We sell floor-care appliances through home-goods chains, and buyers now ask for a cleaner that looks after itself for days. We need a robot that vacuums and mops hard floors, with a station that empties its dust, washes its mops, refills its water and charges it.

1. Volume is 30,000 sets a year. Aim for a factory cost of 150 euros a set.
2. The robot must pass under furniture 90 mm off the floor. Its rigid body may be at most 370 mm wide.
3. It must mop a strip at least 230 mm wide in one pass, and fetch dust from at least 10 mm beyond one side of its body, along skirting boards.
4. On carpet, everything wet must stay at least 8 mm clear of the floor plane.
5. It must drive at 0.25 m/s or more, cross door strips 6 mm high, and clean for 50 minutes on one charge.
6. The robot must hold at least 0.2 L of dust. The station must hold at least 1.7 L of dust, and use 2 L of water before anyone has to attend to it.
7. The station, without its lead, must fit in 450 mm width, 300 mm depth and 450 mm height.
8. It runs on 230 V, at most 1,000 W, through our stock lead with an IEC 60320 C17 connector. Housings around mains parts must be V-0 plastic, and spilt water must stay away from them.
9. Robot and station together may weigh at most 10.5 kg dry, so that one person can carry the box.
10. Users must empty, refill and change everything that fills up or wears quickly by hand, without tools.
11. We are a plastics moulder with hand assembly benches. Our moulds can have straight slides, but no unscrewing cores, and the largest piece we can mould is 450 x 350 x 330 mm.

# The design

**What the two height limits decide**

The 90 mm under furniture is the hardest number, so I start there. I set the robot at 330 mm across and 80 mm high. A laser turret on the lid would need its 16 mm high head above the skin: 80 + 16 = 96 mm, too tall. The laser therefore sits inside, behind a slot in the bumper about 70 mm wide. The price is its view: from 30 mm behind the slot's ends it sees roughly 100 degrees ahead, so the robot has to turn to complete its map.

The station's depth of 300 mm decides how the robot docks. Nose-in, the mops at its tail would reach the station last, and the station would have to swallow the whole 330 mm body. It reverses in instead. Mops, charging plates, fill port and dust outlet all sit at the rear, and the front third stays outside. The caster then hangs in the air, so two skids under the bay's roof hold the robot level.

Above the bay I place dust bag, clean tank and dirty tank side by side. Stacking the 128 mm high bag on the tanks would bring the 398 mm station to about 526 mm, against 450 allowed.

**Mopping, and keeping carpets dry**

A flat pad would need a moving scrubber in the station. Two turning discs scrub themselves on fixed ridges in the wash tray, so I take discs. With 131 mm pads on centres 132 mm apart they span 263 mm.

A spring presses each pad down with roughly 3 N. With a friction coefficient of 1 at a mean radius of 44 mm, a pad needs 3 x 0.044 = 0.13 N m. A 5 W brushed motor through 29:1 gives 0.2 N m at 180 rpm, which takes 3.8 W.

For carpets the discs must rise. A lift motor for each would add two drives to a set that has to cost 150 euros. Instead the mop motor reverses: a shaft seal's drag holds the spindle while its cross pin climbs a ramp in the driven sleeve, 10 mm in 300 degrees. The ramp is open at the top, so its mould needs no unscrewing core.

**Wheels, roller and brush**

I allow 3.3 kg for the robot and 0.3 kg of payload, 35 N in all. If two wheels carried everything while climbing a 6 mm strip, each 70 mm tyre would need 17.7 N x 19.6 mm = 0.35 N m. The drive gives 0.25 N m rated and 0.55 N m at its peak. Its 4 W brushed motor lies on a swinging arm with 53:1 of acetal spur gears. I choose bare motors and our own moulded gears over bought gearmotors for cost. At the peak the last stage carries 550 / 15.2 = 36 N on 5 mm of tooth width at module 0.8, about 30 MPa in the root, half of acetal's yield strength. The rated torque brings 14 MPa, which it bears for millions of turns. The tyre's middle lies 8.9 mm inboard of its 8 x 16 x 5 ball bearing, where the acetal axle is a 6.6 mm hexagon: 17.7 x 8.9 / 30 = 5 MPa in bending, and about 10 MPa of shear at peak torque. The arm is glass-filled nylon, because gear pins and bearing sit directly in it. A spring pushes the wheel down through 28 mm of travel.

The rubber-bladed roller, 38 mm across, lies ahead of the mops. Its frame floats on two pivots, so its own weight holds the blades on the floor. The guard's nose slopes at 35 degrees, so a strip lifts the frame. At 1,200 rpm and 0.08 N m the roller takes 10 W from a 12 W motor. That is little margin once gear losses are counted, so deep carpet will slow it.

The side brush is a bought gearmotor with soft arms. Its tips reach 107 + 73 = 180 mm from the middle, 15 mm past the body. The hub hangs 6.8 mm above the floor; 2 mm lower it would rub on a 6 mm strip once the caster has come down from it. A magnet in the hub holds the brush on its hexagonal shaft. At an assumed 0.6 T on 21 mm² of steel it pulls with about 3 N, and the brush weighs less than 0.1 N.

**Energy**

Eight cells give 14.4 V x 5.2 Ah = 75 Wh. The fan draws 30 W, laser and drip pump 2.5, the electronics about 5. Roller, mops, wheels and side brush are rated at 12 + 10 + 8 + 2 = 32 W on the shaft, which at an assumed efficiency of 60 % takes 53 W. With every motor at its rating that is 91 W, or 49 minutes. On hard floors the wheels and the roller need less. The battery lies ahead of the roller and balances the mop drives, so the centre of mass stays ahead of the axle.

**Air and water in the station**

An 800 W fan draws the robot's dust through a rubber door, up a chute and into a 2 L bag. Its 20 kPa puts 0.02 x 115 x 200 = 460 N on the floor of the bag's well, so floor and dust lid are ribbed.

Dirty water could go through a pump, but lint would block it. I let an air pump draw a vacuum in the sealed dirty tank instead. The lift from sump to riser top is about 0.37 m, or 3.6 kPa, and the pump gives 8. That tank gets 3 mm walls, and a braced rim on its lid props it.

Mains parts sit on the roof of the bay liner, enclosed above the plinth by liner, shell, deck and rear cover, all V-0 ABS. A bead of sealant joins deck and shell, so a spill runs into the tanks' wells or over the rim. The screws in those wells and the key strip's lead must be bedded in sealant as well. The C18 inlet sits on the rear cover, in a box that sheds drips.

**Centring a wide bay**

The robot docks between two guide rollers that leave its widest part a little under 3 mm on each side. Their pins join two mouldings at points 346 mm apart, and plinth and liner never shrink quite alike. The liner's pin slots and screw slots all point midway between the rollers. Each pin has 0.65 mm of room along its slot, 0.38 % of its 173 mm, and the liner stays centred.

**Making it**

At 30,000 a year moulds pay for nearly everything. Outer covers, ducts and tanks are ABS, gears acetal, windows and bin polycarbonate. Most deep faces get 0.55 degrees of draft, the station shell 0.5. The shell, the tallest moulding at 400 x 257 x 297 mm, fits our press. Tyres, roller blades and brush arms are moulded over inserts that are loaded by hand. Foam seals and flat rubber flaps are die-cut, shaped seals pressed, charging plates stamped. The roller's tube and the dirty tank's risers are sawn from stock. Motors, fans, pumps, sensors, bearings, pins and screws are bought.

**Assembly, leads and service**

Wheel units, roller unit and mop drives are built aside and fitted to the chassis. Fan, ducts, tank and laser follow, then the board, and the battery from below. Leads and hoses run under the top shell, with slack at the pivots. In the station, liner joins plinth, pumps and fan go on the roof, and the hood of shell and deck follows. Its leads lie in loops that let it hang 120 mm up while they are plugged in. Its three hoses are pushed on through the rear hatch.

The robot's lid is held by magnets and the bin lifts out. The tanks have handles, the bag's collar slides out, and the pads peel off.

**Check against the brief**

- Cost: not costed. Brushed motors, moulded gears and the lift by reversing serve it. A priced parts list must show the 150 euros before release.
- Robot: met, 80 mm high and 330 mm wide. The soft pads overhang the rear quarters by 21 mm.
- Mopped strip: missed; the pads span 263 mm, but 1 mm stays between them, and as drawn only their loops touch the floor, out to a radius of 57 mm. That leaves 132 - 2 x 57 = 18 mm unwiped. Pads of 134 mm would overlap by 134 - 132 = 2 mm, but only with their fringe, which is drawn 2 mm above the floor. It must hang as low as the loops, and a test must show that it wipes the middle. Beside a wall the pads run 33 mm inside the body's side, so the robot must swing its tail to mop the edge.
- Dust beside the body: met, 15 mm, on the right only.
- Wet parts on carpet: met, 9 mm. The pads start 1 mm below the floor plane, so that much of the lift is lost. Whether a worn seal's drag still raises them has to be tested.
- Speed: met, 80 rpm on 70 mm tyres is 0.29 m/s.
- Door strips: missed as drawn, then to be tested. The torque suffices, the roller's guard rides up, and the side brush's hub clears a 6 mm strip by 0.8 mm. But the guard's rear edge, 3.5 mm above the floor and close to its pivots, hardly rises and may rub. This edge, and that of the gear case beside it, must slope up as the nose does. The guard's latches stand there, and the frame's wall above ends at 5.5 mm, so both have to be laid out anew. The controller raises the mops in every doorway on its map, which leaves the floor there unmopped.
- Running time: to be tested. The sum gives 49 minutes with every motor at its rating, and more on hard floors. There the controller turns the fan down to 20 W, which gives 75 / 81 = 0.93 hours, or 56 minutes, and still 50 if the motors' efficiency is 52 % instead of 60. Whether 20 W picks up enough dust belongs to the test.
- Robot's dust: met, about 0.23 L beside the filter. Station's dust: to be tested. The 2 L bag is drawn with 1.77 L inside, only 4 % over the 1.7 L needed, and fleece may fold. If it holds less, its well must grow.
- Water: met. The dirty tank sets the limit, with 90 x 222 x 123 mm, less corners and risers, or about 2.4 L up to the middle of its sensor; the clean tank holds over 4 L.
- Station: met, 401 wide, 272 deep, 398 high.
- Supply: met, C18 inlet. Fan and 20 V supply take 800 + 65 = 865 W, which leaves 135 W for losses below the limit.
- V-0 housings: met by our mouldings. Besides liner, shell, deck and rear cover, four more pieces close the room with the mains parts, and plain plastic in any of them would break the rule. Dust chute and drain head, which pass through the liner, and the plinth, whose rim closes the room below the shell, are therefore V-0 ABS too, and the light ring in the shell is V-0 polycarbonate. The bought beacon, blowers and hose nipple close holes in liner and deck too, and must be ordered in V-0 plastic.
- Spills: to be tested. The screw holes in the tanks' wells have no seals of their own, and under the dust lid the key strip ends 1.2 mm short of covering its lead's hole, so water could reach the mains parts below. Sealant round screws and lead has to close these ways. Water over the rim also runs down across the fan's vent, and water off the dust lid's back can reach the air slots in the rear cover, so vent and slots each need a drip ledge above them. A test must show that sealant and ledges keep a spill out.
- Mass: not shown yet. The budget is 9.3 kg against 10.5; the pieces' masses must be added up before release.
- Service without tools: missed for one piece. The station's exhaust filter is glued in behind the shell. Bin, the other filters, bag, tanks, roller and pads come out by hand, and the side brush pulls off its shaft; a test must show that carpet fringes don't pull it off too. The exhaust filter needs a hand-opened cover in the shell, and a fixed grille behind it to keep fingers off the mains fan. The cover's latch, the filter's seat and the grille's gaps have to be worked out together.
- Moulding limits: met. No piece exceeds 401 x 322 x 297 mm, against 450 x 350 x 330, or has a thread to unscrew.

Three weak spots remain. The dirty tank's flat sides will bow under vacuum, by an amount to be tested. Some liners may rub on the plinth's ribs; if so, their flange must be cut back. The robot has no stop button or brakes: keys and sensors make the controller short the motors.

The model that follows doesn't have six of these changes yet: the larger pads with their low fringe, the sloping rear edges of guard and gear case, the exhaust filter's cover with its grille, the sealant round screws and lead, the drip ledges above vent and air slots, and the V-0 grade of beacon, blowers and hose nipple. They hold up its release, because the brief demands them.

design.py (build123d, millimetres) builds the pieces and their assembly, and ends with product, the parts list, where each made piece names the folder of its shop programs. Its other words: bodies: what moves as one, the first standing still; joins: how the copies of a body hold; joints: a tree, each at 0 in the pose drawn; stops: copies that meet at the end of a range; couples: gears, screws, belts and cables; followers: pushed along until they touch; springs: their two ends; cables: drawn only; order: each copy with the way it comes from, and how far; show: about six seconds of the product at work; bends: pressed aside as the other moves; limbs: a latch, tab or flap that bends as part of its piece; yearly: how many are made in a year; spec: the ratings, loads, sizes and flows of such a product; drives: what moves each axis; tools: tool points with their payload. Part 1 of 5:

FILE: design.py
import functools
import math

from build123d import *


# ---------------------------------------------------------------- sizes
DRAFT = 0.55  # on all moulded faces deeper than 3
WALL = 2.0
BOSS_D, PILOT_D, CLEAR_D = 6.2, 2.3, 3.2  # for 2.9 thread-forming screws
SMALL_BOSS_D, SMALL_PILOT_D, SMALL_CLEAR_D = 4.8, 1.75, 2.5  # for 2.2 thread-forming screws
BITE = 0.08  # a knurled pin's hole is this much smaller than the pin

# Robot: +y is ahead, +x its right, z counts from the plane that it runs on.
RAISED = 17
BODY_R, FRONT_R, HEIGHT = 165, 156.5, 80
BELLY_Z, SKIRT_Z, FLOOR_Z, DECK_Z, LID_Z = 10, 18, 20, 75, 77
LID_REAR_Y, LID_RIB_PITCH, LID_RIM = -86, 4, 7
KEY_Y, KEY_X, KEY_ROOT, PILL_L, PILL_W = 57, 17.5, 5, 59, 21
KEY_GAP, KEY_SWING = 0.15, 2.3  # over the switch, which needs 0.25 more; the key's swing gives 0.5, and ends on the pressed switch
LID_MAGNETS = [(x, y) for s in (-1, 1) for x, y in ((s * 100, -70), (s * 100, 100))]
SHELL_POSTS = [(x, y) for s in (-1, 1) for x, y in ((s * 148, -10), (s * 58, 112), (s * 45, -82))]
COVER_SCREWS = [(42, 136), (-44, 135), (67, 119), (-54, 98), (74, 86), (126, 80), (-107, 81), (149, -24), (-146, -38), (0, -36.5)]
PANEL_HALF, PANEL_Z0, PANEL_Z1 = 63, 47.5, 73.5
PLATE_ANGLE, PLATE_Z, PLATE_L, PLATE_H, PLATE_T, PLATE_TAB = 11.7, 62, 28, 11, 0.4, 8
EXHAUST_COLUMNS, EXHAUST_STEP, EXHAUST_ROWS, EXHAUST_BLIND = 33, 1.75, (25, 29.5, 34, 38.5), 5
PORT_ANGLE, PORT_Z, PORT_W = -129.6, 56.5, 27.4
FLAP_ANGLE, FLAP_Z, FLAP_W, FLAP_H = -35.5, 46, 37, 26
DOOR_W, DOOR_H = 29, 21  # the part of the flap that swings out
SPEAKER_ANGLE, SPEAKER_Z = -21.3, 51
NOTCH_ANGLES, NOTCH_Z = (-60, -45), 32.7
BUMPER_STROKE, BUMPER_END_Y, BUMPER_INNER_R, BUMPER_TOP_R = 3, -6, 162.8, 160
STRIP_ANGLES, STRIP_SCREW_R, STRIP_Z, BRUSH_ARCH = (3.5, 26, 66, 81, 99, 117, 135, 154, 176.5), 162.2, 13.7, (29, 63)
GUIDE_X, GUIDE_Y = 149, 11  # the ribs at the bumper's ends
BUMPER_SPRING_X, BUMPER_SPRING_Y, BUMPER_SPRING_Z, BUMPER_SPRING_L, FLAG_X = 90, 106, 23.4, 16, 78.5
SLOT_W, SLOT_H, SLOT_Z = 68, 10, 59
WALL_WINDOW_ANGLE, WALL_WINDOW_Z = 9, 51
CLIFF_ANGLES, CLIFF_R, CLIFF_L, CLIFF_W = (15, 73, 107, 165), 152, 22, 6
CARPET_AT, CARPET_D = (34, 126), 15
CASTER_Y, CASTER_OFFSET, CASTER_D, CASTER_W, CASTER_WELL_D, CASTER_BOSS_Z = 124, 10, 24, 21, 49, 38
BRUSH_AT, BRUSH_R, BRUSH_ANGLE, BRUSH_EARS, BRUSH_PRESS = (107, 95), 73, 325, (118, 325), 2
BRUSH_LIFT = 2  # of brush and motor above the heights that they are drawn at, so that the hub clears a door strip
WATER_Z, HOSE_D, SPIGOT_D, SPIGOT_BORE, SPIGOT_L = 51.5, 4, 3.2, 1.5, 7  # hoses of 2.5 bore, stretched by a quarter
BATTERY_X, BATTERY_Y, BATTERY_L, BATTERY_W, BATTERY_Z = -15, 74, 135, 38, 12  # eight cells, which bring the centre of mass ahead of the axle
BOARD_Z, BOARD_T, BOARD_HALF, BOARD_Y0, BOARD_Y1 = 57, 2, 72, 14, 101
BOARD_SCREWS = [(x, y) for s in (-1, 1) for x, y in ((s * 66, 54), (s * 66, 95))]
BATTERY_PLUG = (60, 70)  # under the board, in a well that opens into the battery's bay
PLUGS = {**{name: (x, BOARD_Y0 + 5) for name, x in {"left mop": -53, "left mop up": -44, "fan": -31, "charge": -18, "dock": -6, "water level": 6, "right mop up": 17,
                                                    "right mop": 28, "roller": 42, "speaker": 54}.items()},
         **{name: (x, BOARD_Y1 - 5) for name, x in {"front left cliff": -52, "pump": -40, "laser": 0, "carpet": 14, "front right cliff": 26, "brush": 37, "wall": 50}.items()},
         **{f"{hand} {name}": (s * (BOARD_HALF - 5), y) for s, hand in ((1, "right"), (-1, "left")) for name, y in {"wheel": 28, "lift": 42, "cliff": 66, "bumper": 80}.items()}}
LASER_Y, LASER_Z, LASER_SCREWS = 129, 41, [(-24, 107), (24, 107)]
BIN_HALF, BIN_Y0, BIN_Y1, BIN_Z = 66, -77.5, -30, 73
GRIP_X, GRIP_W, GRIP_Z = 86, 25, 62  # a finger well at each end of the bin
THROAT_X, THROAT_W, THROAT_Z, THROAT_H = -2, 56, 32.3, 12.6
FAN_Y, FAN_D, FAN_Z0, FAN_Z1, FAN_POSTS = -118, 62, 22, 52, [(-38.5, -121), (38.5, -121)]
DUCT_Z0, DUCT_Z1, DUCT_HALF = 54, 73, 27
DUST_DUCT_START, DUST_DUCT_ANGLE, DUST_DUCT_POST = (68, -57), -29.5, (120, -63)
WATER_TANK, WATER_SCREW, OVERFLOW_AT = (-141, -76, -75.5, -52.5), (-126, -81.5), (-116, -93)
PUMP_AT, DRIP_R, DRIP_ANGLE = (-103.5, 95.5), 36, 25  # the pump stands ahead, for the balance; the drops fall through the mop discs' slots
WALL_SENSOR_AT, SPEAKER_POST = (148, 21), (147.5, -41)

# Drive wheels. The arm is drawn in the side plane: its x is the robot's y, its y the robot's z, its z the robot's x.
WHEEL_Y = -4  # of the axle; a wheel unit's own y counts from there
TYRE_D, TYRE_X0, TYRE_X1, TYRE_BLOCKS, RIM_D = 70, 98, 121, 16, 58
AXLE, PIVOT, ARM_SLOPE = (0, TYRE_D / 2), (69, 28), 12
WHEEL_STAGES = ((0.6, 11, 44), (0.6, 12, 46), (0.8, 11, 38))  # module, pinion, wheel: 53 to 1
ARM_X0, ARM_SPLIT, ARM_X1, ARM_WALL = 121.8, 133.8, 138.2, 1.6
ARM_LUGS, HORN, SPRING_PEG_Y, WHEEL_SPRING_X = ((-16, 48), (27, 21.5), (33, 60.6)), (62, 67), -30, 132.3
GEAR_PIN_HOLE, GEAR_PIN_SLOT = 2.15, 2.55  # in the arm's cover, at the wide end of the draft: a round hole, and the length of a slot as wide
SADDLES = ((94, 99.6), (128.4, 134))  # of the pivot pin
WHEEL_TRAVEL, HOUSING_Z = 28, 73
HOUSING_SCREWS, HOUSING_LUG_Z, LIFT_SWITCH = [(91.5, -30), (128, -44.5), (101, 79.5), (118, 79.5)], (28, 30.5), (124.5, 47)
SWITCH_TRAVEL, SWITCH_PRESSED = 7, 2.4  # the plunger comes free in the last 3 mm of the wheel's drop

# Roller, drawn in the side plane too.
ROLLER, ROLLER_D, ROLLER_X0, ROLLER_X1, ROLLER_RIBS = (20, 19), 38, -77, 64, 8
ROLLER_STAGES, ROLLER_SLOPE = ((0.8, 11, 37), (0.8, 13, 32)), 122  # 8.3 to 1
FRAME_X0, FRAME_X1, FRAME_Y0, FRAME_Y1, FRAME_Z, SHELF_Z = -91, 76, -25, 43, 5.5, 26
FRAME_PIVOT, FRAME_ARMS, FRAME_FLOAT, FRAME_SAG = (-33, 30), (-72, 72), 6, 1.7  # degrees up and down from where the blades just touch the floor
TUNNEL_X0 = -86.8  # clear of the left wheel motor's encoder; only a niche for the roller's cap goes on to the guard's end
NOSE_Y, NOSE_END, NOSE_ANGLE, HOOK_Z = 35, 45, 35, 16.6  # a sill that meets the guard's sloping nose lifts the frame
ROLLER_CASE_X, ROLLER_CASE_SCREWS, ROLLER_COVER_SCREWS = 89, ((-18, 11.5), (-7, 11.5)), ((-21, 21), (40, 17.5), (18, 56))
LATCH_X, HOOK_X = (-42, 37), (-50, 36)

# Mops. A drive is drawn about its disc's axis, with the cluster gear toward +x.
MOP_X, MOP_Y, MOP_D, MOP_DISC_D, MOP_LIFT = 66, -101, 131, 116, 10
MOP_STAGES, MOP_BEND = ((0.5, 11, 54), (0.6, 11, 66)), -95  # 29 to 1; the way from the cluster to the motor
MOP_TURN, MOP_SCREWS = {1: -14, -1: 194}, ((44, 0), (-26.5, 0))
MOP_CLUSTER_Z, MOP_SENSOR_Z, WEAR_WALL, WEAR_Z = 36.9, 66.5, 0.3, 26
MOP_CASE_Z, MOP_PIN_Z, RAMP_ANGLE, MOP_TOWER_Z = 39.2, 46, 300, 73.5
MOP_FLOAT = 1  # the floor lifts a pad this far off its stop, so that the spring presses it

# Station, where it stands.
FRONT_Y, CREASE_Y, BACK_Y, CORNER_HALF, CREASE_HALF, CORNER_R = 79, 222, 333.5, 196, 200, 25
PLINTH_Z, RIM_Z, RAISED_RIM_Z, RIM_STEP_Y, SHELL_WALL, SHELL_DRAFT = 62, 345, 359, (254, 268), 3.5, 0.5
BAY_HALF, BAY_Z, BAY_R, BAY_Y, LINER_Z, ROOF_Z, LINER_FRONT = 176, 112, 180, 135, 32, 115, 87
LIP_Y, LIP_Z, CREST_Y, CREST_Z, BASIN = 68, 3.8, 136.7, 17.2, (-143, 143, 150, 329)
DOCKED_Y, DOCKED_Z = 143, 19  # when the robot has reversed in: its centre, and its running plane under its rear wall
SKID_X, SKID_Y, SKID_Z, CHOCK_Y = 12, 250, 98.4, DOCKED_Y - WHEEL_Y - 12
RING_Z, RING_L, RING_W, STRIP_L, STRIP_W = 227, 118, 24, 108, 15
VENT_Y, VENT_Z, VENT_W, VENT_H, VENT_PITCH = 155, 180, 70, 105, 5
GUIDE_ROLLER_X, GUIDE_ROLLER_Y, GUIDE_ROLLER_Z = 173, 108, (52, 81)
GUIDE_ROLLER_AT = [(s * GUIDE_ROLLER_X, GUIDE_ROLLER_Y) for s in (-1, 1)]
GUIDE_SLOT_L, GUIDE_SLOT_W, GUIDE_SLOT_DEPTH, LINER_SLOT_L = 4.3, 3.1, 5.5, 4.7  # the liner's slots for the rollers' pins and for its screws
LINER_SCREWS = [(x, y) for s in (-1, 1) for x, y in ((s * 175, 306), (s * 185.6, 135))]
DRAIN_Y, KEY_LEAD_AT, BASIN_LEAD_AT, BAG_LEAD_AT, PLUG_WAY_D = 322.5, (-80, 102), (158, 302), (-163, 304), 11.5  # a lead's hole passes its plug
HATCH, HATCH_Y, INLET_AT = (-150, 150, 118, 214), 335.5, (90, 142)  # the rear cover, behind which the hoses are pushed on, and the mains inlet in it
GUTTER_R, GUTTER_ANGLE = 75, 13  # a wash spout from its mop's centre
AIR_X, AIR_Z, AIR_W, AIR_H, CONTACT_X, BAY_PANEL = 78, 51, 22, 32, 33.5, (50, 45)  # drying windows, contacts, and the panel round these: half width, lower edge
CHUTE_R, CHUTE_D, SNOUT_R, SNOUT_W, SNOUT_H = 196, 32, 168.4, DOOR_W + 3, DOOR_H + 3
DECK_TOP, WELL_Z, DUST_WELL_Z, DUST_WELL = 342, 193.5, 238, (-183, -68, 118, 318)
DECK_POSTS, DUST_FAN_AT, DUST_FAN_D = [(-30, 112), (-30, 290), (152, 112), (112, 252)], (-115, 160), 112
FAN_CASE_D, FAN_CASE_Z, FAN_LEAD_Z, FAN_MOUTH, FAN_MOUTH_X = 125, 230, 165, (-43, 33, 124, 226), -70.5  # about the dust fan's axis
BAG_Z, BAG_PLATE, CHUTE_EARS = 350, 23, 26  # the bag's inlet, and the face of its holder from the chute's axis
POPPET_LIFT, PROBE_Z, CLEAN_BORE, NIPPLE_OFFSET = 3.5, 201.5, 11.4, 4.4
TANKS = {"clean": (6.5, 123), "dirty": (134.5, 111)}  # middle and width over the lid
TANK_PORTS, PORT_Y, RISER_L = {"clean": (0,), "dirty": (-16, 16)}, 292, 176
DUST_X, DUST_W, DUST_Y0 = -125.5, 123, 87.4
LID_Y0, LID_Y1, LID_TOP, LID_SKIRT_Z, LID_CORNER = 84, 327, 397, 386, 24
TANK_INSET, TANK_Z0, TANK_FLANGE_Z, NECK_Z, TANK_WALL = 6, 197, 385.5, 392.2, 2.2
VACUUM_WALL, SEAL_T = 3, 4  # the dirty tank's sides bear the air pump's 8 kPa; the lids' foam seals
HINGE_Z, HINGE_IN, KNUCKLE_HALF = 394.5, 2.5, 22
TAB_Z, HANDLE_Y, HANDLE_Z, HANDLE_H = 357, 180, 377.5, 36
CATCH_Z, CATCH_W = 362, 11  # the dust lid's barb
CONTROL_AT, CONTROL_L, CONTROL_W, CONTROL_Z = (45, 128), 100, 70, 123
SUPPLY_AT, WATER_PUMP_AT, AIR_PUMP_AT, VALVE_AT = (72, 205), (-25, 178), (35, 268), (-25, 248)
CONTROL_PLUGS = {**{name: (x, CONTROL_AT[1] + 30) for name, x in {"water pump": 9, "valve": 19, "left blower": 33, "air pump": 42, "right blower": 51, "contacts": 61, "supply": 74}.items()},
                 **{name: (x, CONTROL_AT[1] - 30) for name, x in {"keys": 11, "bag": 22, "lamp": 31, "clean level": 41, "dirty level": 52, "basin level": 63, "beacon": 75}.items()}}
SUPPLY_REACH, PUMP_REACH, VALVE_REACH = 59, 35, 16

SIDE, ADD, CUT = Plane.YZ, Mode.ADD, Mode.SUBTRACT
FRONT = Plane.XZ  # its z is -y
SIDES = (1, -1)
tan = lambda degrees: math.tan(math.radians(degrees))


# ---------------------------------------------------------------- outlines
def polar(radius, angle, about=(0, 0)):
    return (about[0] + radius * math.cos(math.radians(angle)), about[1] + radius * math.sin(math.radians(angle)))


def swung(point, angle, about=(0, 0)):
    x, y = point[0] - about[0], point[1] - about[1]
    return polar(math.hypot(x, y), math.degrees(math.atan2(y, x)) + angle, about)


def facing_up(face):
    return face if face.normal_at().Z > 0 else -face


def poly(*corners):
    """An outline through corners (x, y) or (x, y, radius)."""
    face = facing_up(Face(Wire.make_polygon([c[:2] for c in corners])))
    for x, y, radius in (c for c in corners if len(c) > 2 and c[2]):
        face = face.fillet_2d(radius, [min(face.vertices(), key=lambda v: math.hypot(v.X - x, v.Y - y))])
    return face


def rect(x0, x1, y0, y1, radius=0):
    x0, x1 = sorted((x0, x1))
    return poly((x0, y0, radius), (x1, y0, radius), (x1, y1, radius), (x0, y1, radius))


def pane(width, height, radius=0, at=(0, 0)):
    return rect(at[0] - width / 2, at[0] + width / 2, at[1] - height / 2, at[1] + height / 2, radius)


def disc(diameter, at=(0, 0)):
    return Face(Wire.make_circle(diameter / 2, Plane((*at, 0))))


def discs(diameter, places):
    return [disc(diameter, at) for at in places]


def ring(outer, inner, at=(0, 0)):
    return disc(outer, at) - disc(inner, at)


def hexagon(flats):
    return poly(*(polar(flats / math.sqrt(3), 60 * k) for k in range(6)))


def path(*points):
    """A closed outline of lines; a point in a list of its own is the middle of an arc."""
    edges, start, via = [], points[0], None
    for point in (*points[1:], points[0]):
        if isinstance(point, list):
            via = point[0]
            continue
        edges.append(Edge.make_three_point_arc(start, via, point) if via else Edge.make_line(start, point))
        start, via = point, None
    return facing_up(Face(Wire(edges)))


def belt(a, radius_a, b, radius_b):
    """Two circles and their tangents."""
    along = math.degrees(math.atan2(b[1] - a[1], b[0] - a[0]))
    off = math.degrees(math.acos((radius_a - radius_b) / math.dist(a, b)))
    return path(polar(radius_a, along + off, a), [polar(radius_a, along + 180, a)], polar(radius_a, along - off, a),
                polar(radius_b, along - off, b), [polar(radius_b, along, b)], polar(radius_b, along + off, b))


def hull(*circles):
    """Circles (centre, radius), counter-clockwise, and their outer tangents."""
    ways = [math.degrees(math.atan2(b[1] - a[1], b[0] - a[0]) - math.acos((ra - rb) / math.dist(a, b))) for (a, ra), (b, rb) in zip(circles, circles[1:] + circles[:1])]
    arcs = [(polar(r, start, at), [polar(r, start + (end - start) % 360 / 2, at)], polar(r, end, at)) for (at, r), start, end in zip(circles, ways[-1:] + ways, ways)]
    return path(*(p for arc in arcs for p in arc))


def pill(length, width, at=(0, 0), angle=0):
    reach = (length - width) / 2
    return belt(polar(-reach, angle, at), width / 2, polar(reach, angle, at), width / 2)


def sector(inner, outer, start, end):
    middle = (start + end) / 2
    return path(polar(inner, start), polar(outer, start), [polar(outer, middle)], polar(outer, end), polar(inner, end), [polar(inner, middle)])


def gear(module, teeth, mate):
    """Involute teeth of 20 degrees, one on +x. A pinion is shifted out by 0.3 and its wheel in; backlash 0.2 x module a pair."""
    shift, pitch = 0.3 if teeth < mate else -0.3, module * teeth / 2
    base, root, tip = pitch * math.cos(math.radians(20)), pitch + module * (shift - 1.2), pitch + module * (shift + 0.9)
    involute = lambda r: math.tan(math.acos(min(base / r, 1))) - math.acos(min(base / r, 1))
    half = lambda r: math.degrees((math.pi / 2 + 2 * shift * tan(20) - 0.1) / teeth + involute(pitch) - involute(r))
    waist, points = (max(root, base) + tip) / 2, []
    for k in range(teeth):
        at = 360 * k / teeth
        points += [polar(root, at - half(root)), [polar(waist, at - half(waist))], polar(tip, at - half(tip)),
                   polar(tip, at + half(tip)), [polar(waist, at + half(waist))], polar(root, at + half(root))]
    return path(*points)


def centres(stage):
    return stage[0] * (stage[1] + stage[2]) / 2


def meshed(phase, toward, teeth, other):
    """The angle at which a gear of other teeth meets one of teeth that stands at phase; toward: the way from this one to the other."""
    return toward + 180 + 180 / other - (phase - toward) * teeth / other


def radial(angle, z=0, about=(0, 0)):
    """An upright plane through about whose z points outward at that angle."""
    return Plane((*about, z), x_dir=(*polar(1, angle + 90), 0), z_dir=(*polar(1, angle), 0))


# ---------------------------------------------------------------- features
def prism(outlines, start, end, draft=None, on=Plane.XY):
    """The outlines, drawn at start and extruded to end, narrowing by the draft."""
    draft = DRAFT * (abs(end - start) > 3) if draft is None else draft
    solids = []
    for face in (f for outline in (outlines if isinstance(outlines, list) else [outlines]) for f in outline.faces()):
        solid = Solid.extrude(Pos(0, 0, start) * facing_up(face), (0, 0, end - start))
        if draft:
            solid = solid.draft([f for f in solid.faces() if abs(f.normal_at().Z) < 0.01], Plane((0, 0, start), z_dir=(0, 0, end - start)), draft)
        solids.append(on.location * solid)
    return solids[0] if len(solids) == 1 else Compound(solids)


def spun(points, at=(0, 0), on=Plane.XY):
    """A section of (radius, z) corners, revolved."""
    return on.location * Pos(*at) * Solid.revolve(FRONT.location * poly(*points), 360, Axis.Z)


def pad(outlines, start, end, draft=None, on=Plane.XY):
    add(prism(outlines, start, end, draft, on).solids())


def pocket(outlines, start, end, draft=None, on=Plane.XY):
    add(prism(outlines, start, end, draft, on).solids(), mode=CUT)


def bore(outlines, start, end, on=Plane.XY):
    """A seat or short hole without draft."""
    pocket(outlines, start, end, 0, on)


def seat(diameter, mouth, floor, at=(0, 0)):
    """A bearing's seat: straight and 0.06 tight where it grips, with a lead-in cone."""
    grip, hole = floor + math.copysign(2.6, mouth - floor), disc(diameter - 0.06, at)
    bore(hole, floor, grip)
    pocket(hole, grip, mouth, -3)


def remove(*shapes):
    add([solid for shape in shapes for solid in shape.solids()], mode=CUT)


def bosses(places, root, top, diameter=BOSS_D, pilot=PILOT_D, depth=None):
    """Screw bosses, cored down to their root."""
    pad(discs(diameter, places), top, root, -DRAFT)
    pocket(discs(pilot, places), top, root if depth is None else top + math.copysign(depth, root - top))


def posts(places, back, top, diameter=7.6, pilot=PILOT_D, depth=9.5):
    """Tall bosses, cored from the back of the wall that they stand on."""
    way = math.copysign(1, top - back)
    pad(discs(diameter, places), top, back, -DRAFT)
    pocket(discs(diameter - 3.2, places), top - way * (depth + 1.6), back - way, -DRAFT)
    pocket(discs(pilot, places), top, top - way * depth, DRAFT * (pilot == PILOT_D))


def spigots(places, root, length=SPIGOT_L):
    """For the robot's hoses, bored through the wall that they stand on."""
    pad(discs(SPIGOT_D, places), root, root + length)
    pocket(discs(SPIGOT_BORE, places), root + length, root - WALL - 0.5, -DRAFT)


def drum(radius, z0=SKIRT_Z - 1, z1=HEIGHT + 1):
    """A drafted cylinder like the robot's wall, of that radius at its lower edge."""
    at = lambda z: radius - (z - SKIRT_Z) * tan(DRAFT)
    return Solid.make_cone(at(z0), at(z1), z1 - z0, Plane((0, 0, z0), x_dir=(0, 1, 0)))


def band(inner, outer):
    return drum(outer) - drum(inner, SKIRT_Z - 2, HEIGHT + 2)


def curved(outline, inner, outer, on):
    """A patch of the robot's wall between two radii, drawn on a radial plane and in that plane's own frame."""
    return on.location.inverse() * ((prism(outline, 155, 168, 0, on) & drum(outer)) - drum(inner, SKIRT_Z - 2, HEIGHT + 2))


def wall_r(z, radius=BODY_R):
    return radius - (z - SKIRT_Z) * tan(DRAFT)


def handed(shape, side, about=Plane.XY):
    """The piece itself for the right side, its mirror image for the left."""
    if side > 0:
        return shape
    with BuildPart() as other:
        add(mirror(shape, about, mode=Mode.PRIVATE))
    return other.part


# ---------------------------------------------------------------- places worked out from the sizes
WHEEL_GEARS = [polar(sum(centres(s) for s in WHEEL_STAGES[k:]), ARM_SLOPE, AXLE) for k in range(3)]  # motor, first and second cluster
ROLLER_GEARS = [polar(sum(centres(s) for s in ROLLER_STAGES[k:]), ROLLER_SLOPE, ROLLER) for k in range(2)]  # motor, cluster
MOP_CLUSTER = (centres(MOP_STAGES[1]), 0)
MOP_MOTOR = polar(centres(MOP_STAGES[0]), MOP_BEND, MOP_CLUSTER)
MOTOR_370, MOTOR_385 = (24.4, 30.8, 2, 6.2, 1.5, 3, 8.5), (27.7, 38, 2.3, 10, 2.6, 2.5, 8)  # can and its length, shaft, boss and its height, thread of the two holes and their reach
motor_screws = lambda at, angle, size=MOTOR_370: [polar(size[-1], angle + k, at) for k in (90, -90)]
arm_angle = lambda drop: math.degrees(math.asin((AXLE[1] - PIVOT[1]) / math.dist(AXLE, PIVOT)) - math.asin((AXLE[1] - drop - PIVOT[1]) / math.dist(AXLE, PIVOT)))
mop_point = lambda side, point: swung((side * MOP_X + point[0], MOP_Y + point[1]), MOP_TURN[side], (side * MOP_X, MOP_Y))
SPRING_PEGS = [(s * WHEEL_SPRING_X, SPRING_PEG_Y) for s in SIDES]
HOUSING_HOLES = [(s * x, y + WHEEL_Y) for s in SIDES for x, y in HOUSING_SCREWS]
DRIP_AT = [polar(DRIP_R, 90 + s * (90 - DRIP_ANGLE), (s * MOP_X, MOP_Y)) for s in SIDES]
BIN_Y = (BIN_Y0 + BIN_Y1) / 2
BRUSH_SCREWS = [polar(17.5, a, BRUSH_AT) for a in BRUSH_EARS]
STRIP_SCREWS = [polar(STRIP_SCREW_R, a) for a in STRIP_ANGLES]
PIVOT_CAP_SCREWS = [(x + math.copysign(7, x), FRAME_PIVOT[0] - 7) for x in FRAME_ARMS]
CHUTE_AT = polar(CHUTE_R, FLAP_ANGLE + 180, (0, DOCKED_Y))
WASHED_MOPS = {s: (s * MOP_X, DOCKED_Y - MOP_Y) for s in SIDES}
WASH_SPOUTS = [polar(GUTTER_R, 90 + s * GUTTER_ANGLE, at) for s, at in WASHED_MOPS.items()]
DRAIN_SCREWS = [(s * 17, DRAIN_Y) for s in SIDES]
PORTS = [(TANKS[name][0] + x, PORT_Y) for name in TANKS for x in TANK_PORTS[name]]
CONTROL_SCREWS = [(CONTROL_AT[0] + i * (CONTROL_L / 2 - 5), CONTROL_AT[1] + k * (CONTROL_W / 2 - 5)) for i in SIDES for k in SIDES]
pair = lambda at, reach, angle: [polar(s * reach, angle, at) for s in SIDES]
UNIT_SCREWS = pair(SUPPLY_AT, SUPPLY_REACH, 0) + pair(WATER_PUMP_AT, PUMP_REACH, 90) + pair(AIR_PUMP_AT, PUMP_REACH, 0) + pair(VALVE_AT, VALVE_REACH, 90)
POWER_BOX_SCREWS = pair(SUPPLY_AT, 34, 90)
FAN_CASE_LUGS = [polar(FAN_CASE_D / 2 + 5.5, s * 40) for s in SIDES]
FAN_CASE_SCREWS = [(DUST_FAN_AT[0] + x, DUST_FAN_AT[1] + y) for x, y in FAN_CASE_LUGS]
ROOF_SCREWS = UNIT_SCREWS + POWER_BOX_SCREWS + FAN_CASE_SCREWS
WELL_SCREWS = pair(CHUTE_AT, CHUTE_EARS, FLAP_ANGLE + 90)
HATCH_SCREWS = [(x, z) for x in (HATCH[0] + 10, 0, HATCH[1] - 10) for z in (HATCH[2] - 5, HATCH[3] + 5)]
NIPPLE_AT = (PORTS[0][0], PORT_Y + NIPPLE_OFFSET)
AIR_ANGLES = {s: 90 - s * math.degrees(math.asin(AIR_X / BAY_R)) for s in SIDES}
BLOWER_SCREWS = [at for a in AIR_ANGLES.values() for at in pair(polar(BAY_R + 9, a, (0, BAY_Y)), 26.2, a + 90)]
cliff_pane = lambda angle, grow=0: Rot(0, 0, angle) * pane(CLIFF_W + 2 * grow, CLIFF_L + 2 * grow, 0.6 + grow, (CLIFF_R, 0))


# ================================================================ robot: chassis and skin
def keyhole(rear, front, inset=0):
    """The body's plan: the full radius at the rear, stepped in where the bumper runs."""
    a, b = 7.5 + inset * 0.25, 4.5 + inset * 0.35
    return path(polar(rear, 180 + a), [(0, -rear)], polar(rear, -a), polar(front, -b), [(0, front)], polar(front, 180 + b))


def wheel_opening(side, front):
    return poly(*((side * x, y, 2) for x, y in ((97, -42), (123, -42), (123, -30), (139, -30), (139, front), (120.5, front), (120.5, 38.5), (97, 38.5))))


def roller_opening():
    return rect(-93.5, 93.5, -27, 47, 1.5)


def battery_bay(grow=0):
    return pane(BATTERY_L + 2.4 + 2 * grow, BATTERY_W + 2.4 + 2 * grow, 3 + grow, (BATTERY_X, BATTERY_Y))


def plug_well(grow=0):
    return pane(20 + 2 * grow, 20 + 2 * grow, 2 + grow, BATTERY_PLUG)


def spring_peg(side, grow=0):
    return rect(side * (BUMPER_SPRING_X - 1.3 - grow), side * (BUMPER_SPRING_X + 1.3 + grow), BUMPER_SPRING_Y, BUMPER_SPRING_Y + 6 + grow)


def make_chassis():
    """All that stands on the floor plate is."""
    with BuildPart() as chassis:
        rear = keyhole(BODY_R - 2.5, FRONT_R - 2.5, 2.5) & rect(-200, 200, -200, -8)
        pad(rear + (disc(2 * FRONT_R) & rect(-200, 200, -8, 200)), SKIRT_Z, FLOOR_Z)
        # rims and ribs
        pad([sector(154, 155.8, a, b) for a, b in ((80, 100), (138, 150))] + [sector(159.5, 161.3, a, b) for a, b in ((-169, -147), (-100, -64))], FLOOR_Z, 23.5)
        pad([rect(s * 38, s * 86, 49, 50.4) for s in SIDES] + [rect(-60, 60, y, y + 1.4) for y in (-50, -68)], FLOOR_Z, FLOOR_Z + 1)
        # battery bay, open below, with two of the board's bosses and a rib under the keys
        pad(battery_bay(WALL) + plug_well(WALL), FLOOR_Z, 52.5)
        pad(discs(BOSS_D, BOARD_SCREWS[:2]), BOARD_Z, FLOOR_Z, -DRAFT)
        pad(rect(-26, 26, KEY_Y + 5, KEY_Y + 6.6), 52.5, BOARD_Z)
        pad(pane(5.6, 4, 0, (BOARD_SCREWS[2][0], BOARD_SCREWS[2][1] + 3.6)), FLOOR_Z, 52.5)  # ties a post of the board to the plug's well
        pocket(battery_bay() + plug_well(), SKIRT_Z, 50.5)
        bore(plug_well(-1), 50, 53)
        # caster well
        pad(disc(CASTER_WELL_D + 2 * WALL, (0, CASTER_Y)), FLOOR_Z, 32.2)
        pad(disc(9.6, (0, CASTER_Y)), 32.2, CASTER_BOSS_Z)
        pocket(disc(CASTER_WELL_D, (0, CASTER_Y)), SKIRT_Z, 30.2)
        bore(disc(5.2, (0, CASTER_Y)), 30, 39)
        # sensor pockets
        pad([(cliff_pane(a, 1.4) & disc(2 * FRONT_R)) - rect(-141.2, 141.2, 0, 76) for a in CLIFF_ANGLES] + [disc(CARPET_D + 2.8, CARPET_AT) - disc(CASTER_WELL_D + 0.5, (0, CASTER_Y))], FLOOR_Z, 23)
        bore([cliff_pane(a, 0.05) for a in CLIFF_ANGLES] + [disc(CARPET_D + 0.1, CARPET_AT)], 17, 24)
        # bumper: end guides, spring seats, pockets of the light barriers
        pad([rect(s * (GUIDE_X - 2.1), s * 155, GUIDE_Y - 0.9 - BUMPER_STROKE - 1.8, GUIDE_Y + 2.7) - rect(s * (GUIDE_X - 0.3), s * 160, GUIDE_Y - 0.9 - BUMPER_STROKE, GUIDE_Y + 0.9) for s in SIDES], FLOOR_Z, 23)
        pad([rect(s * (BUMPER_SPRING_X - 4), s * (BUMPER_SPRING_X + 4), BUMPER_SPRING_Y - 2, BUMPER_SPRING_Y) for s in SIDES], FLOOR_Z, 27)
        bore([spring_peg(s, 0.3) for s in SIDES], 17, 21)
        pad([Pos(0, -0.5) * spring_peg(s) for s in SIDES], BUMPER_SPRING_Z - 1.5, BUMPER_SPRING_Z + 1.5)
        pad([pane(12.8, 8.8, 1, (s * FLAG_X, 122)) - pane(10.1, 6.1, 0, (s * FLAG_X, 122)) for s in SIDES], FLOOR_Z, 22.5)
        # saddles of the wheel arms' pins, and their lower stops
        pin = PIVOT[0] + WHEEL_Y
        pad([rect(s * a, s * b, pin - 3.6, pin + 3.6) for s in SIDES for a, b in SADDLES], FLOOR_Z, PIVOT[1] + 1.5)
        remove(*(prism(pill(10, 3.1, (pin, PIVOT[1] + 3.5), 90), s * 93, s * 135, 0, SIDE) for s in SIDES))
        stop = swung(polar(14.5, ARM_SLOPE - 85.7, WHEEL_GEARS[0]), arm_angle(WHEEL_TRAVEL), PIVOT)
        pad([rect(s * 125.5, s * 132, stop[0] + WHEEL_Y, stop[0] + WHEEL_Y + 2.4) for s in SIDES], FLOOR_Z, stop[1])
        # saddles of the roller frame's pins
        pad([rect(x + math.copysign(5, x), x + math.copysign(9, x), FRAME_PIVOT[0] - 4.5, FRAME_PIVOT[0] + 3.8) for x in FRAME_ARMS], FLOOR_Z, FRAME_PIVOT[1] + 1.6)
        bosses(PIVOT_CAP_SCREWS, FLOOR_Z, FRAME_PIVOT[1] + 1.6)
        remove(*(prism(pill(10, 3.2, (FRAME_PIVOT[0], FRAME_PIVOT[1] + 3.4), 90), x, x + math.copysign(10, x), 0, SIDE) for x in FRAME_ARMS))
        # seats of fan and pump; spouts of the drip hoses and the tank's overflow
        pad(ring(FAN_D + 4.4, FAN_D + 1.6, (0, FAN_Y)) - rect(-20, 20, -160, FAN_Y), FLOOR_Z, 23)
        pad(ring(23.2, 20.1, PUMP_AT), FLOOR_Z, 23)
        spigots(DRIP_AT + [OVERFLOW_AT], FLOOR_Z)
        # bosses and posts
        bosses(COVER_SCREWS, SKIRT_Z + 1, 27, pilot=1)
        pocket(discs(PILOT_D, COVER_SCREWS), SKIRT_Z, 27.5)
        bosses(BRUSH_SCREWS, FLOOR_Z, 29 + BRUSH_LIFT)
        bosses(HOUSING_HOLES, FLOOR_Z, HOUSING_LUG_Z[0])
        posts([mop_point(s, p) for s in SIDES for p in MOP_SCREWS], SKIRT_Z, MOP_CASE_Z - WALL, 7)
        posts(SHELL_POSTS, SKIRT_Z, DECK_Z - 2.6)
        posts(BOARD_SCREWS[2:], SKIRT_Z, BOARD_Z, 7)
        pad(discs(BOSS_D, BOARD_SCREWS[:2]), 50.5, 48)
        pocket(discs(PILOT_D, BOARD_SCREWS[:2]), BOARD_Z, 48.9)
        posts(LASER_SCREWS + [WALL_SENSOR_AT, SPEAKER_POST, DUST_DUCT_POST, WATER_SCREW], SKIRT_Z, LASER_Z, 7)
        posts(FAN_POSTS, SKIRT_Z, DUCT_Z0, 7)
        # openings
        bore([wheel_opening(s, 49 + WHEEL_Y) for s in SIDES] + [roller_opening(), disc(12, BRUSH_AT), sector(156, 170, NOTCH_ANGLES[0], NOTCH_ANGLES[1] - 3)] + discs(20, [(s * MOP_X, MOP_Y) for s in SIDES]),
             17, FLOOR_Z + 1.2)
        bore(belt((0, -146), 12, (0, -158), 12) & disc(2 * 159), 17, SKIRT_Z + 0.8)  # finger recess
    return chassis.part


def belly(depth):
    """What lies above the underside, raised by depth: flat, then rising to the rim, and dished round the side brush."""
    dish = spun([(0, 0), (54 + depth, 0), (54 + depth, BELLY_Z - 0.6 + depth), (32 + depth, SKIRT_Z - WALL + depth), (0, SKIRT_Z - WALL + depth)], BRUSH_AT)
    return spun([(0, BELLY_Z + depth), (128, BELLY_Z + depth), (147, SKIRT_Z - WALL + depth), (190, SKIRT_Z - WALL + depth), (190, 30), (0, 30)]) - dish


def make_bottom_cover():
    with BuildPart() as cover:
        plan = disc(2 * FRONT_R) & poly((-170, -92), (-130, -92), (-100, -44), (100, -44), (118, -57), (170, -72), (170, 170), (-170, 170))
        plan -= discs(MOP_D + 3, [(s * MOP_X, MOP_Y) for s in SIDES])
        add(belly(0) & prism(plan, SKIRT_Z, 9, 0))
        remove(belly(WALL - 0.01) & prism(disc(2 * FRONT_R - 8), 19, 9, 0))
        add(belly(0.5) & prism([disc(CASTER_WELL_D + 3.6, (0, CASTER_Y))] + discs(9, COVER_SCREWS), SKIRT_Z, 9, -DRAFT) & prism(plan, SKIRT_Z, 9, 0))
        pocket(discs(6.2, COVER_SCREWS), 9, SKIRT_Z - WALL + 0.2)
        pocket(disc(CASTER_WELL_D + 0.2, (0, CASTER_Y)), 9, 19)
        bore([wheel_opening(s, 44.6) for s in SIDES] + [roller_opening(), disc(12, BRUSH_AT), disc(CARPET_D + 0.4, CARPET_AT)]
             + [cliff_pane(a, 0.2) for a in CLIFF_ANGLES] + discs(CLEAR_D, COVER_SCREWS), 9, 19)
        bore(rect(-45, 45, 49, 96, 1), 9, BELLY_Z + 0.3)  # field for the type plate
        bore([Rot(0, 0, a) * pane(CLIFF_W + 5, CLIFF_L + 7, 0.6, (CLIFF_R + 0.5, 0)) for a in CLIFF_ANGLES], 9, SKIRT_Z - WALL + 0.4)  # frames of the cliff sensors
        bore(disc(29, BRUSH_AT), 9, SKIRT_Z - WALL + 0.5)  # recess round the side brush's hub
    return cover.part


def exhaust_holes(blind):
    middle = EXHAUST_COLUMNS // 2
    return [(polar(BODY_R, -90 + (k - middle) * EXHAUST_STEP)[0], z) for k in range(EXHAUST_COLUMNS) if (abs(k - middle) > middle - EXHAUST_BLIND) == blind for z in EXHAUST_ROWS]


def panel_outline(grow=0):
    return rect(-PANEL_HALF - grow, PANEL_HALF + grow, PANEL_Z0 - grow, PANEL_Z1 + grow, 1.5)


def port_plug():
    """The fill port's countersunk plate, along z."""
    return Solid.make_loft([(Pos(0, 0, wall_r(PORT_Z) + z) * pane(PORT_W + 1.8 * z, PORT_W + 1.8 * z, 4.4 + 0.9 * z)).outer_wire() for z in (-3.4, 1)], True)


def finger_wells(grow=0):
    return pane(2 * (GRIP_X + grow), GRIP_W + 2 * grow, 4 + grow, (0, BIN_Y))


def make_top_shell():
    with BuildPart() as shell:
        pad(keyhole(BODY_R, FRONT_R + 0.5), SKIRT_Z, HEIGHT)
        fillet(shell.edges().group_by(Axis.Z)[-1].sort_by(SortBy.LENGTH)[-2:], 0.8)
        bore(rect(-170, 170, LID_REAR_Y, 170), LID_Z, HEIGHT + 1)
        remove(prism(keyhole(BODY_R - 2.2, FRONT_R - 1.7, 2.2), SKIRT_Z, HEIGHT - 2.2) - prism(rect(-170, 170, LID_REAR_Y - 2, 170), DECK_Z, HEIGHT, 0))
        pocket(rect(-190, 190, -10, 190), SKIRT_Z - 1, 69)
        pocket(sector(150, 175, *NOTCH_ANGLES), SKIRT_Z - 1, NOTCH_Z)
        pocket([rect(s * 126, s * 150, 54, 84) for s in SIDES], 68, HOUSING_Z + 0.3)  # over the wheel housings
        # under the lid: screw wells, magnet seats, the bin's opening with its finger wells, the keys' window
        pad(discs(9.2, SHELL_POSTS + LID_MAGNETS), DECK_Z, DECK_Z - 2.6)
        bore(discs(6.2, SHELL_POSTS), LID_Z, LID_Z - 2.8)
        bore(discs(6.1, LID_MAGNETS), LID_Z, LID_Z - 3)
        bore(discs(CLEAR_D, SHELL_POSTS) + [pill(PILL_L + 0.2, PILL_W + 0.2, (0, KEY_Y))], 72, 78)
        pad(finger_wells(1.8), DECK_Z, GRIP_Z - 1.8)
        pocket(finger_wells(), LID_Z, GRIP_Z)
        pocket(rect(-BIN_HALF - 0.6, BIN_HALF + 0.6, BIN_Y0 - 0.4, BIN_Y1 + 0.6, 5), LID_Z, GRIP_Z - 2)
        # rear wall: panel, exhaust, fill port, dust outlet, speaker
        bore([panel_outline(0.1)] + discs(2.2, exhaust_holes(False)), 140, 170, FRONT)
        remove(prism(discs(1.8, exhaust_holes(True)), 135, 170, 0, FRONT) - drum(BODY_R - 0.9))
        remove(radial(PORT_ANGLE, PORT_Z).location * port_plug())
        bore(pane(FLAP_W + 0.2, FLAP_H + 0.2, 2), 158, 170, radial(FLAP_ANGLE, FLAP_Z))
        bore(pane(FLAP_W * 0.815, FLAP_H + 0.2, 1.7, (polar(BODY_R - 3.5, FLAP_ANGLE)[1], FLAP_Z)), 110, 170, SIDE)  # frees the slide
        bore(discs(1.4, [(4.3 * (i - 1.5) + polar(BODY_R, SPEAKER_ANGLE)[1], SPEAKER_Z + 3.8 * (k - 1.5)) for i in range(4) for k in range(4)]), 140, 170, SIDE)
    return shell.part


def make_lid():
    with BuildPart() as lid:
        pad(keyhole(wall_r(LID_Z), FRONT_R - 0.1), LID_Z, HEIGHT)
        chamfer(lid.edges().group_by(Axis.Z)[-1], 1)
        bore(rect(-170, 170, -170, LID_REAR_Y + 0.4), LID_Z - 1, HEIGHT + 1)
        grooves = [poly((y - 1.9, HEIGHT + 0.02), (y, HEIGHT - 0.2), (y + 1.9, HEIGHT + 0.02)) for y in range(LID_REAR_Y + 3, 154, LID_RIB_PITCH)]
        bore(grooves, -170, 170, SIDE)
        rim = spun([(FRONT_R - LID_RIM, HEIGHT + 0.02), (FRONT_R - LID_RIM, HEIGHT - 0.3), (FRONT_R + 1, HEIGHT - 1.4), (FRONT_R + 1, HEIGHT + 0.02)])
        remove(rim & prism(rect(-170, 170, -12, 170), LID_Z, HEIGHT + 1, 0))  # the ribs end on a plain bevel behind the bumper
        bore(pill(PILL_L + 0.4, PILL_W + 0.4, (0, KEY_Y)), LID_Z - 1, HEIGHT + 1)
        bore(discs(6, LID_MAGNETS), LID_Z, LID_Z + 1)
    return lid.part

def make_light_guide():
    """The blue rim round the keys."""
    with BuildPart() as guide:
        pad(pill(PILL_L, PILL_W, (0, KEY_Y)), DECK_Z, HEIGHT - 0.2, 1.5)
        pad(pill(PILL_L + 5, PILL_W + 5, (0, KEY_Y)), DECK_Z - 1.5, DECK_Z)
        pocket(pill(PILL_L - 6.6, PILL_W - 5, (0, KEY_Y)), HEIGHT - 2.8, HEIGHT, -1.5)
        pocket(pill(PILL_L - 8.2, PILL_W - 6.2, (0, KEY_Y)), HEIGHT - 2.7, DECK_Z - 2, 1.5)
    return guide.part


def make_key_pad():
    """Fixed at its middle; each end bends down and presses a switch with its plunger."""
    with BuildPart() as keys:
        pad(pill(PILL_L - 7.2, PILL_W - 5.4, (0, KEY_Y)), HEIGHT - 1.4, HEIGHT - 0.2)
        pad(pane(2 * KEY_ROOT - 1, PILL_W - 5.4, 0, (0, KEY_Y)), HEIGHT - 1.4, HEIGHT - 2.8)
        pad(discs(2.8, [(s * KEY_X, KEY_Y) for s in SIDES]), HEIGHT - 1.4, BOARD_Z + BOARD_T + 5 + KEY_GAP)
        bore([ring(12.6, 11, (s * KEY_X, KEY_Y)) for s in SIDES] + [pill(14, 1.8, (0, KEY_Y))], HEIGHT, HEIGHT - 0.4)  # the keys' rims, and the field between them
    return keys.part


def plate_plane(side):
    return radial(-90 + side * PLATE_ANGLE, PLATE_Z)


PLATE_SEAT = 163.7  # radius of the flat under a charging plate


def make_rear_panel():
    """Infrared-clear, with the docking receiver's field between the charging plates."""
    with BuildPart() as panel:
        add(band(BODY_R - 2.3, BODY_R) & prism(panel_outline(), 140, 170, 0, FRONT))
        add(band(BODY_R - 3.7, BODY_R - 2.2) & prism(rect(-PANEL_HALF - 2, PANEL_HALF + 2, PANEL_Z0 - 2, PANEL_Z1 + 1.5, 2), 140, 170, 0, FRONT))
        remove(prism(pane(30, PLATE_H + 2, 3, (0, PLATE_Z)), 160, 170, 0, FRONT) - drum(BODY_R - 0.5))
        for side in SIDES:
            pocket(pane(PLATE_L + 0.6, PLATE_H + 2, 2), PLATE_SEAT, 168, -13, plate_plane(side))
            x = polar(PLATE_SEAT - 2, -90 + side * PLATE_ANGLE)[0]
            bore([pane(PLATE_TAB + 2.5, 1.2, 0, (x, PLATE_Z + k * (PLATE_H / 2 + 0.1))) for k in SIDES], 150, 170, FRONT)
    return panel.part


def make_charging_plate():
    """A face with two tabs, which pass the panel and take the leads."""
    with BuildPart() as plate:
        half = PLATE_H / 2
        face = pane(PLATE_L, PLATE_H - 1.2, 1.5)
        pad(face, 0, PLATE_T)
        outer = poly((-half - 0.3, -6), (-half - 0.3, PLATE_T, 0.8), (half + 0.3, PLATE_T, 0.8), (half + 0.3, -6))
        inner = poly((-half + 0.1, -7), (-half + 0.1, 0, 0.4), (half - 0.1, 0, 0.4), (half - 0.1, -7))
        pad(outer - inner, -PLATE_TAB / 2, PLATE_TAB / 2, 0, SIDE)
    return plate.part


def make_fill_port():
    """The funnel that takes the station's nozzle, with a seat for the check valve and a hose spigot behind. Its z points outward."""
    with BuildPart() as port:
        on = radial(PORT_ANGLE, PORT_Z)
        add(curved(pane(PORT_W - 1.6, PORT_W - 0.8, 4), BODY_R - 2.2, BODY_R, on) & port_plug())
        add(spun([(0, 163), (10.2, 163), (6.3, 158.5), (6.2, 152), (SPIGOT_D / 2, 150.5), (SPIGOT_D / 2 - 0.07, 150.5 - SPIGOT_L), (0, 150.5 - SPIGOT_L)]))
        remove(spun([(0, 166), (10.6, 166), (4.6, 159.5), (4.5, 153.2), (0.83, 152), (0.74, 143), (0, 143)]))
    return port.part


def make_dust_flap():
    """A rubber door: the robot's fan draws it onto the duct's end, the station's draws it open. Its z points outward."""
    with BuildPart() as flap:
        on = radial(FLAP_ANGLE, FLAP_Z)
        add(curved(pane(FLAP_W, FLAP_H, 2), BODY_R - 2.3, BODY_R - 0.1, on))
        add(curved(pane(FLAP_W + 5, FLAP_H + 5, 3), BODY_R - 3.4, BODY_R - 2.2, on))
        bore(pane(DOOR_W + 1.6, DOOR_H + 1.6, 2) - pane(DOOR_W, DOOR_H, 1.2) - pane(FLAP_W, 4, 0, (0, DOOR_H / 2)), 150, 170)
    return flap.part


def bumper_room(grow=0):
    """What the bumper's upright ribs leave free."""
    return spun([(0, FLOOR_Z - 1), (BUMPER_TOP_R - 0.55 + grow, FLOOR_Z - 1), (BUMPER_TOP_R + 0.05 + grow, HEIGHT + 1), (0, HEIGHT + 1)])


def laser_slot(grow=0):
    return prism(pill(SLOT_W + 8 + 2 * grow, SLOT_H + 8 + 2 * grow, (0, SLOT_Z)), -166, -157, 22, FRONT)


def make_bumper():
    with BuildPart() as bumper:
        add(spun([(BUMPER_INNER_R, FLOOR_Z), (BODY_R, FLOOR_Z), (wall_r(HEIGHT), HEIGHT, 1.5), (BUMPER_TOP_R, HEIGHT), (BUMPER_TOP_R, HEIGHT - 2.2), (wall_r(HEIGHT, BUMPER_INNER_R), HEIGHT - 2.2)])
            & prism(rect(-190, 190, BUMPER_END_Y, 190), FLOOR_Z - 1, HEIGHT + 1))
        # screw ribs; guides, spring seats and flags over the chassis floor
        uprights = [pane(1.8, 30, 0, (s * x, 138)) for s in SIDES for x in (BUMPER_SPRING_X, FLAG_X)] + [rect(s * 150, s * 162, GUIDE_Y - 0.9, GUIDE_Y + 0.9) for s in SIDES]
        for outlines in (discs(4.5, STRIP_SCREWS), uprights):
            add((prism(outlines, FLOOR_Z, HEIGHT - 2, -DRAFT) & drum(BODY_R - 0.5)) - bumper_room())
        end = BUMPER_SPRING_Y + BUMPER_SPRING_L
        ribs = [rect(s * GUIDE_X, s * 161.5, GUIDE_Y - 0.9, GUIDE_Y + 0.9) for s in SIDES] + [rect(s * (BUMPER_SPRING_X - 4), s * (BUMPER_SPRING_X + 4), end, end + 1.8) for s in SIDES]
        pad(ribs, FLOOR_Z + 0.1, FLOOR_Z + 7)
        inside = disc(2 * BUMPER_INNER_R + 1)
        pad([pane(1.8, 30, 0, (s * BUMPER_SPRING_X, end + 16)) & inside for s in SIDES], FLOOR_Z + 0.1, FLOOR_Z + 7)
        pad([pane(1.8, 6, 0, (s * BUMPER_SPRING_X, end - 2)) for s in SIDES], BUMPER_SPRING_Z - 1.5, BUMPER_SPRING_Z + 1.5)
        pad([pane(1.6, 30, 0, (s * FLAG_X, 138.5)) & inside for s in SIDES], 25, 30)
        pocket(discs(SMALL_PILOT_D, STRIP_SCREWS), FLOOR_Z, FLOOR_Z + 6)
        # the laser's slot and the wall sensor's window
        remove(laser_slot())
        bore(pane(22.3, 24.2, 2, (polar(BODY_R - 1.7, WALL_WINDOW_ANGLE)[1], WALL_WINDOW_Z)), 155, 170, SIDE)
    return bumper.part


def make_bumper_strip():
    with BuildPart() as strip:
        add(spun([(155, STRIP_Z), (163.4, STRIP_Z, 1), (BODY_R, FLOOR_Z), (163.2, FLOOR_Z), (162, STRIP_Z + WALL), (155, STRIP_Z + WALL)]) & prism(rect(-190, 190, BUMPER_END_Y, 190), FLOOR_Z + 1, STRIP_Z - 1))
        add(prism(discs(4.2, STRIP_SCREWS), FLOOR_Z, STRIP_Z + 1, -DRAFT))
        bore([sector(150, 160, a - 7, a + 7) for a in CLIFF_ANGLES], STRIP_Z - 1, STRIP_Z + 2.5)
        pocket(sector(148, 172, *BRUSH_ARCH), STRIP_Z - 0.1, FLOOR_Z - 3, 40)  # the arch over the side brush
        pocket(discs(4.5, STRIP_SCREWS), STRIP_Z - 0.5, STRIP_Z + 1.2)
        pocket(discs(SMALL_CLEAR_D, STRIP_SCREWS), STRIP_Z, FLOOR_Z + 1)
    return strip.part


def make_wall_window():
    """Its z points outward."""
    with BuildPart() as window:
        on = radial(WALL_WINDOW_ANGLE, WALL_WINDOW_Z)
        add(curved(pane(22, 24, 2.2), BUMPER_INNER_R - 0.1, BODY_R, on))
        add(curved(pane(23.6, 28, 2), BUMPER_INNER_R - 1.2, BUMPER_INNER_R, on))
    return window.part


# ================================================================ robot
def arm_outline(inset=0):
    return belt(AXLE, 18.5 - inset, WHEEL_GEARS[0], 14.5 - inset)


def arm_lugs(diameter):
    """Each lug runs in toward the arm's middle line."""
    return [belt(at, diameter / 2, (at[0] + 0.3 * (AXLE[0] - at[0]) * (at[0] < 0), at[1] + math.copysign(4, 40 - at[1])), diameter / 2) for at in ARM_LUGS]


def make_wheel_arm(side=1):
    """The gear case that swings on the pivot pin, with the motor on its inner face."""
    with BuildPart() as arm:
        floor, (motor, first, second) = ARM_X0 + ARM_WALL, WHEEL_GEARS
        pad(arm_outline(), ARM_SPLIT, ARM_X0)
        pad(arm_lugs(SMALL_BOSS_D), ARM_SPLIT, ARM_SPLIT - 7)
        pad(belt(HORN, 3.4, (motor[0] + 3, motor[1] + 10), 6), ARM_SPLIT, ARM_SPLIT - 3)
        for end in (ARM_X0, ARM_X0 + 3):
            pad(belt(PIVOT, 4, (motor[0] + 6, motor[1] - 6.5), 6), ARM_X0 + 1.5, end, 2)
        pad(disc(7.6, PIVOT), ARM_X0, 100, 1)
        pad(disc(7.6, PIVOT), ARM_X0 + 3, 128, 2)
        pocket(arm_outline(ARM_WALL), ARM_SPLIT, floor)
        pad(disc(19.4, AXLE), ARM_X0, floor - 6.4, 2)
        seat(16, floor, floor - 5, AXLE)
        pocket([disc(13, AXLE), disc(6.4, motor)] + discs(CLEAR_D - 0.2, motor_screws(motor, ARM_SLOPE)), floor - 7, floor + 1, -1)
        pad(disc(5, first), floor, 123.7)
        pad(disc(5, second), floor, 127.1, 2)
        bore(discs(2 - BITE, (first, second)), ARM_X0, 124.4)
        pocket(disc(2 - BITE, second), 124.4, 128, -1)
        bore(disc(3 - BITE, PIVOT), 111.5, 116.5)
        pocket(disc(3 - BITE, PIVOT), 111.5, 99, -DRAFT)
        pocket(disc(3 - BITE, PIVOT), 116.5, 129, -DRAFT)
        pocket(discs(SMALL_PILOT_D, ARM_LUGS), ARM_SPLIT, ARM_SPLIT - 5.8)
        bore(belt(HORN, 1.2, polar(5, 20, HORN), 1.2), ARM_SPLIT - 4, ARM_SPLIT + 1)  # open, for the spring's loop
    return handed(arm.part, side)


def make_arm_cover(side=1):
    """The second cluster's pin locates it; the first one's clocks it, in a slot along the line of the gears."""
    with BuildPart() as cover:
        roof, (motor, first, second) = ARM_X1 - ARM_WALL, WHEEL_GEARS
        pad(arm_outline(), ARM_SPLIT, ARM_X1)
        pad(arm_lugs(SMALL_BOSS_D), ARM_SPLIT, ARM_SPLIT + ARM_WALL)
        pocket(arm_outline(ARM_WALL), ARM_SPLIT, roof)
        pad(disc(5, first), roof, 131.2)
        pad([disc(5, second), disc(9, AXLE)], roof, 136.3)
        pocket([pill(GEAR_PIN_SLOT, GEAR_PIN_HOLE, first, ARM_SLOPE), disc(GEAR_PIN_HOLE, second)], 131, ARM_X1 + 1)
        bore(discs(SMALL_CLEAR_D, ARM_LUGS) + [disc(7.2, AXLE)], ARM_SPLIT - 1, ARM_X1 + 1)
    return handed(cover.part, side)


def make_wheel_pinion():
    with BuildPart() as pinion:
        pad(gear(*WHEEL_STAGES[0]), 0, 3.6, 0)
        bore(disc(2 - BITE), 0, 3.6)
    return pinion.part


def cluster(stage, following, wheel_width, width):
    """A wheel and the next stage's pinion in one, on a 2 mm pin."""
    with BuildPart() as both:
        pad(gear(stage[0], stage[2], stage[1]), 0, wheel_width, 0)
        bore(ring(stage[0] * stage[2] - 5.6, following[0] * following[1] + 3), wheel_width, wheel_width - 1.2)
        pad(gear(*following), wheel_width, width, 0)
        bore(disc(2.15), 0, width)
    return both.part


def make_first_cluster():
    return cluster(WHEEL_STAGES[0], WHEEL_STAGES[1], 3, 7.1)


def make_second_cluster():
    return cluster(WHEEL_STAGES[1], WHEEL_STAGES[2], 3.3, 8.8)


def make_wheel_gear():
    """The last gear with the wheel's axle: hexagon, bearing seat, shoulder, outer journal."""
    module, pinion, teeth = WHEEL_STAGES[2]
    with BuildPart() as axle:
        pad(gear(module, teeth, pinion), 131.1, 136.1, 0)
        bore(ring(24, 10), 136.1, 133.3)
        pad(disc(7), 136.1, ARM_X1)
        pad(disc(9.6), 131.1, 123.4)
        pad(disc(8.02), 123.4, 118.4, 0)
        pad(hexagon(6.6), 118.4, 110.2)
        pocket(disc(3.8), ARM_X1, 121)
        pocket(disc(PILOT_D), 110.2, 119.6)
    return axle.part


def wheel_rim():
    """The hub's outside, with a ridge that keys the tyre."""
    rim, middle = RIM_D / 2, (TYRE_X0 + TYRE_X1) / 2
    return spun([(0, TYRE_X0), (rim - 0.3, TYRE_X0), (rim, middle - 1.5), (rim + 1, middle), (rim, middle + 1.5), (rim - 0.3, TYRE_X1), (0, TYRE_X1)])


def make_wheel_hub():
    with BuildPart() as hub:
        add(wheel_rim())
        pocket(disc(RIM_D - 4.2), TYRE_X0, 108, 1.5)
        pocket(disc(RIM_D - 4.2), TYRE_X1, 110, 1.5)
        pad([Rot(0, 0, 60 * k) * rect(4, RIM_D / 2 - 1.5, -0.75, 0.75) for k in range(6)], 108, 102, 1)
        pad(disc(11), 110, 118.4, 1.5)
        pocket(hexagon(6.7), 118.4, 110)
        bore(disc(CLEAR_D), 107, 111)
    return hub.part


def make_tyre():
    """Two staggered rows of blocks, moulded over the hub."""
    with BuildPart() as tyre:
        middle, step = (TYRE_X0 + TYRE_X1) / 2, 360 / TYRE_BLOCKS
        pad(disc(TYRE_D - 4), TYRE_X0, TYRE_X1, 0)
        for turn, end in ((0, TYRE_X0), (0.5, TYRE_X1)):
            pad([sector(TYRE_D / 2 - 3, TYRE_D / 2, (k + turn - 0.33) * step, (k + turn + 0.33) * step) for k in range(TYRE_BLOCKS)], middle, end, 0)
        remove(wheel_rim())
    return tyre.part


def housing_plan(inset=0):
    return poly((95.2 + inset, -41 + inset), (141 - inset, -41 + inset, 4 - inset), (141 - inset, 67.6 - inset / 2), (135 - inset / 2, 76 - inset), (95.2 + inset, 76 - inset))


def housing_lugs(grow=0):
    return [belt((x, y), 3.2 + grow, (max(x, 96), min(max(y, -40), 75)), 4.5 + grow) for x, y in HOUSING_SCREWS]
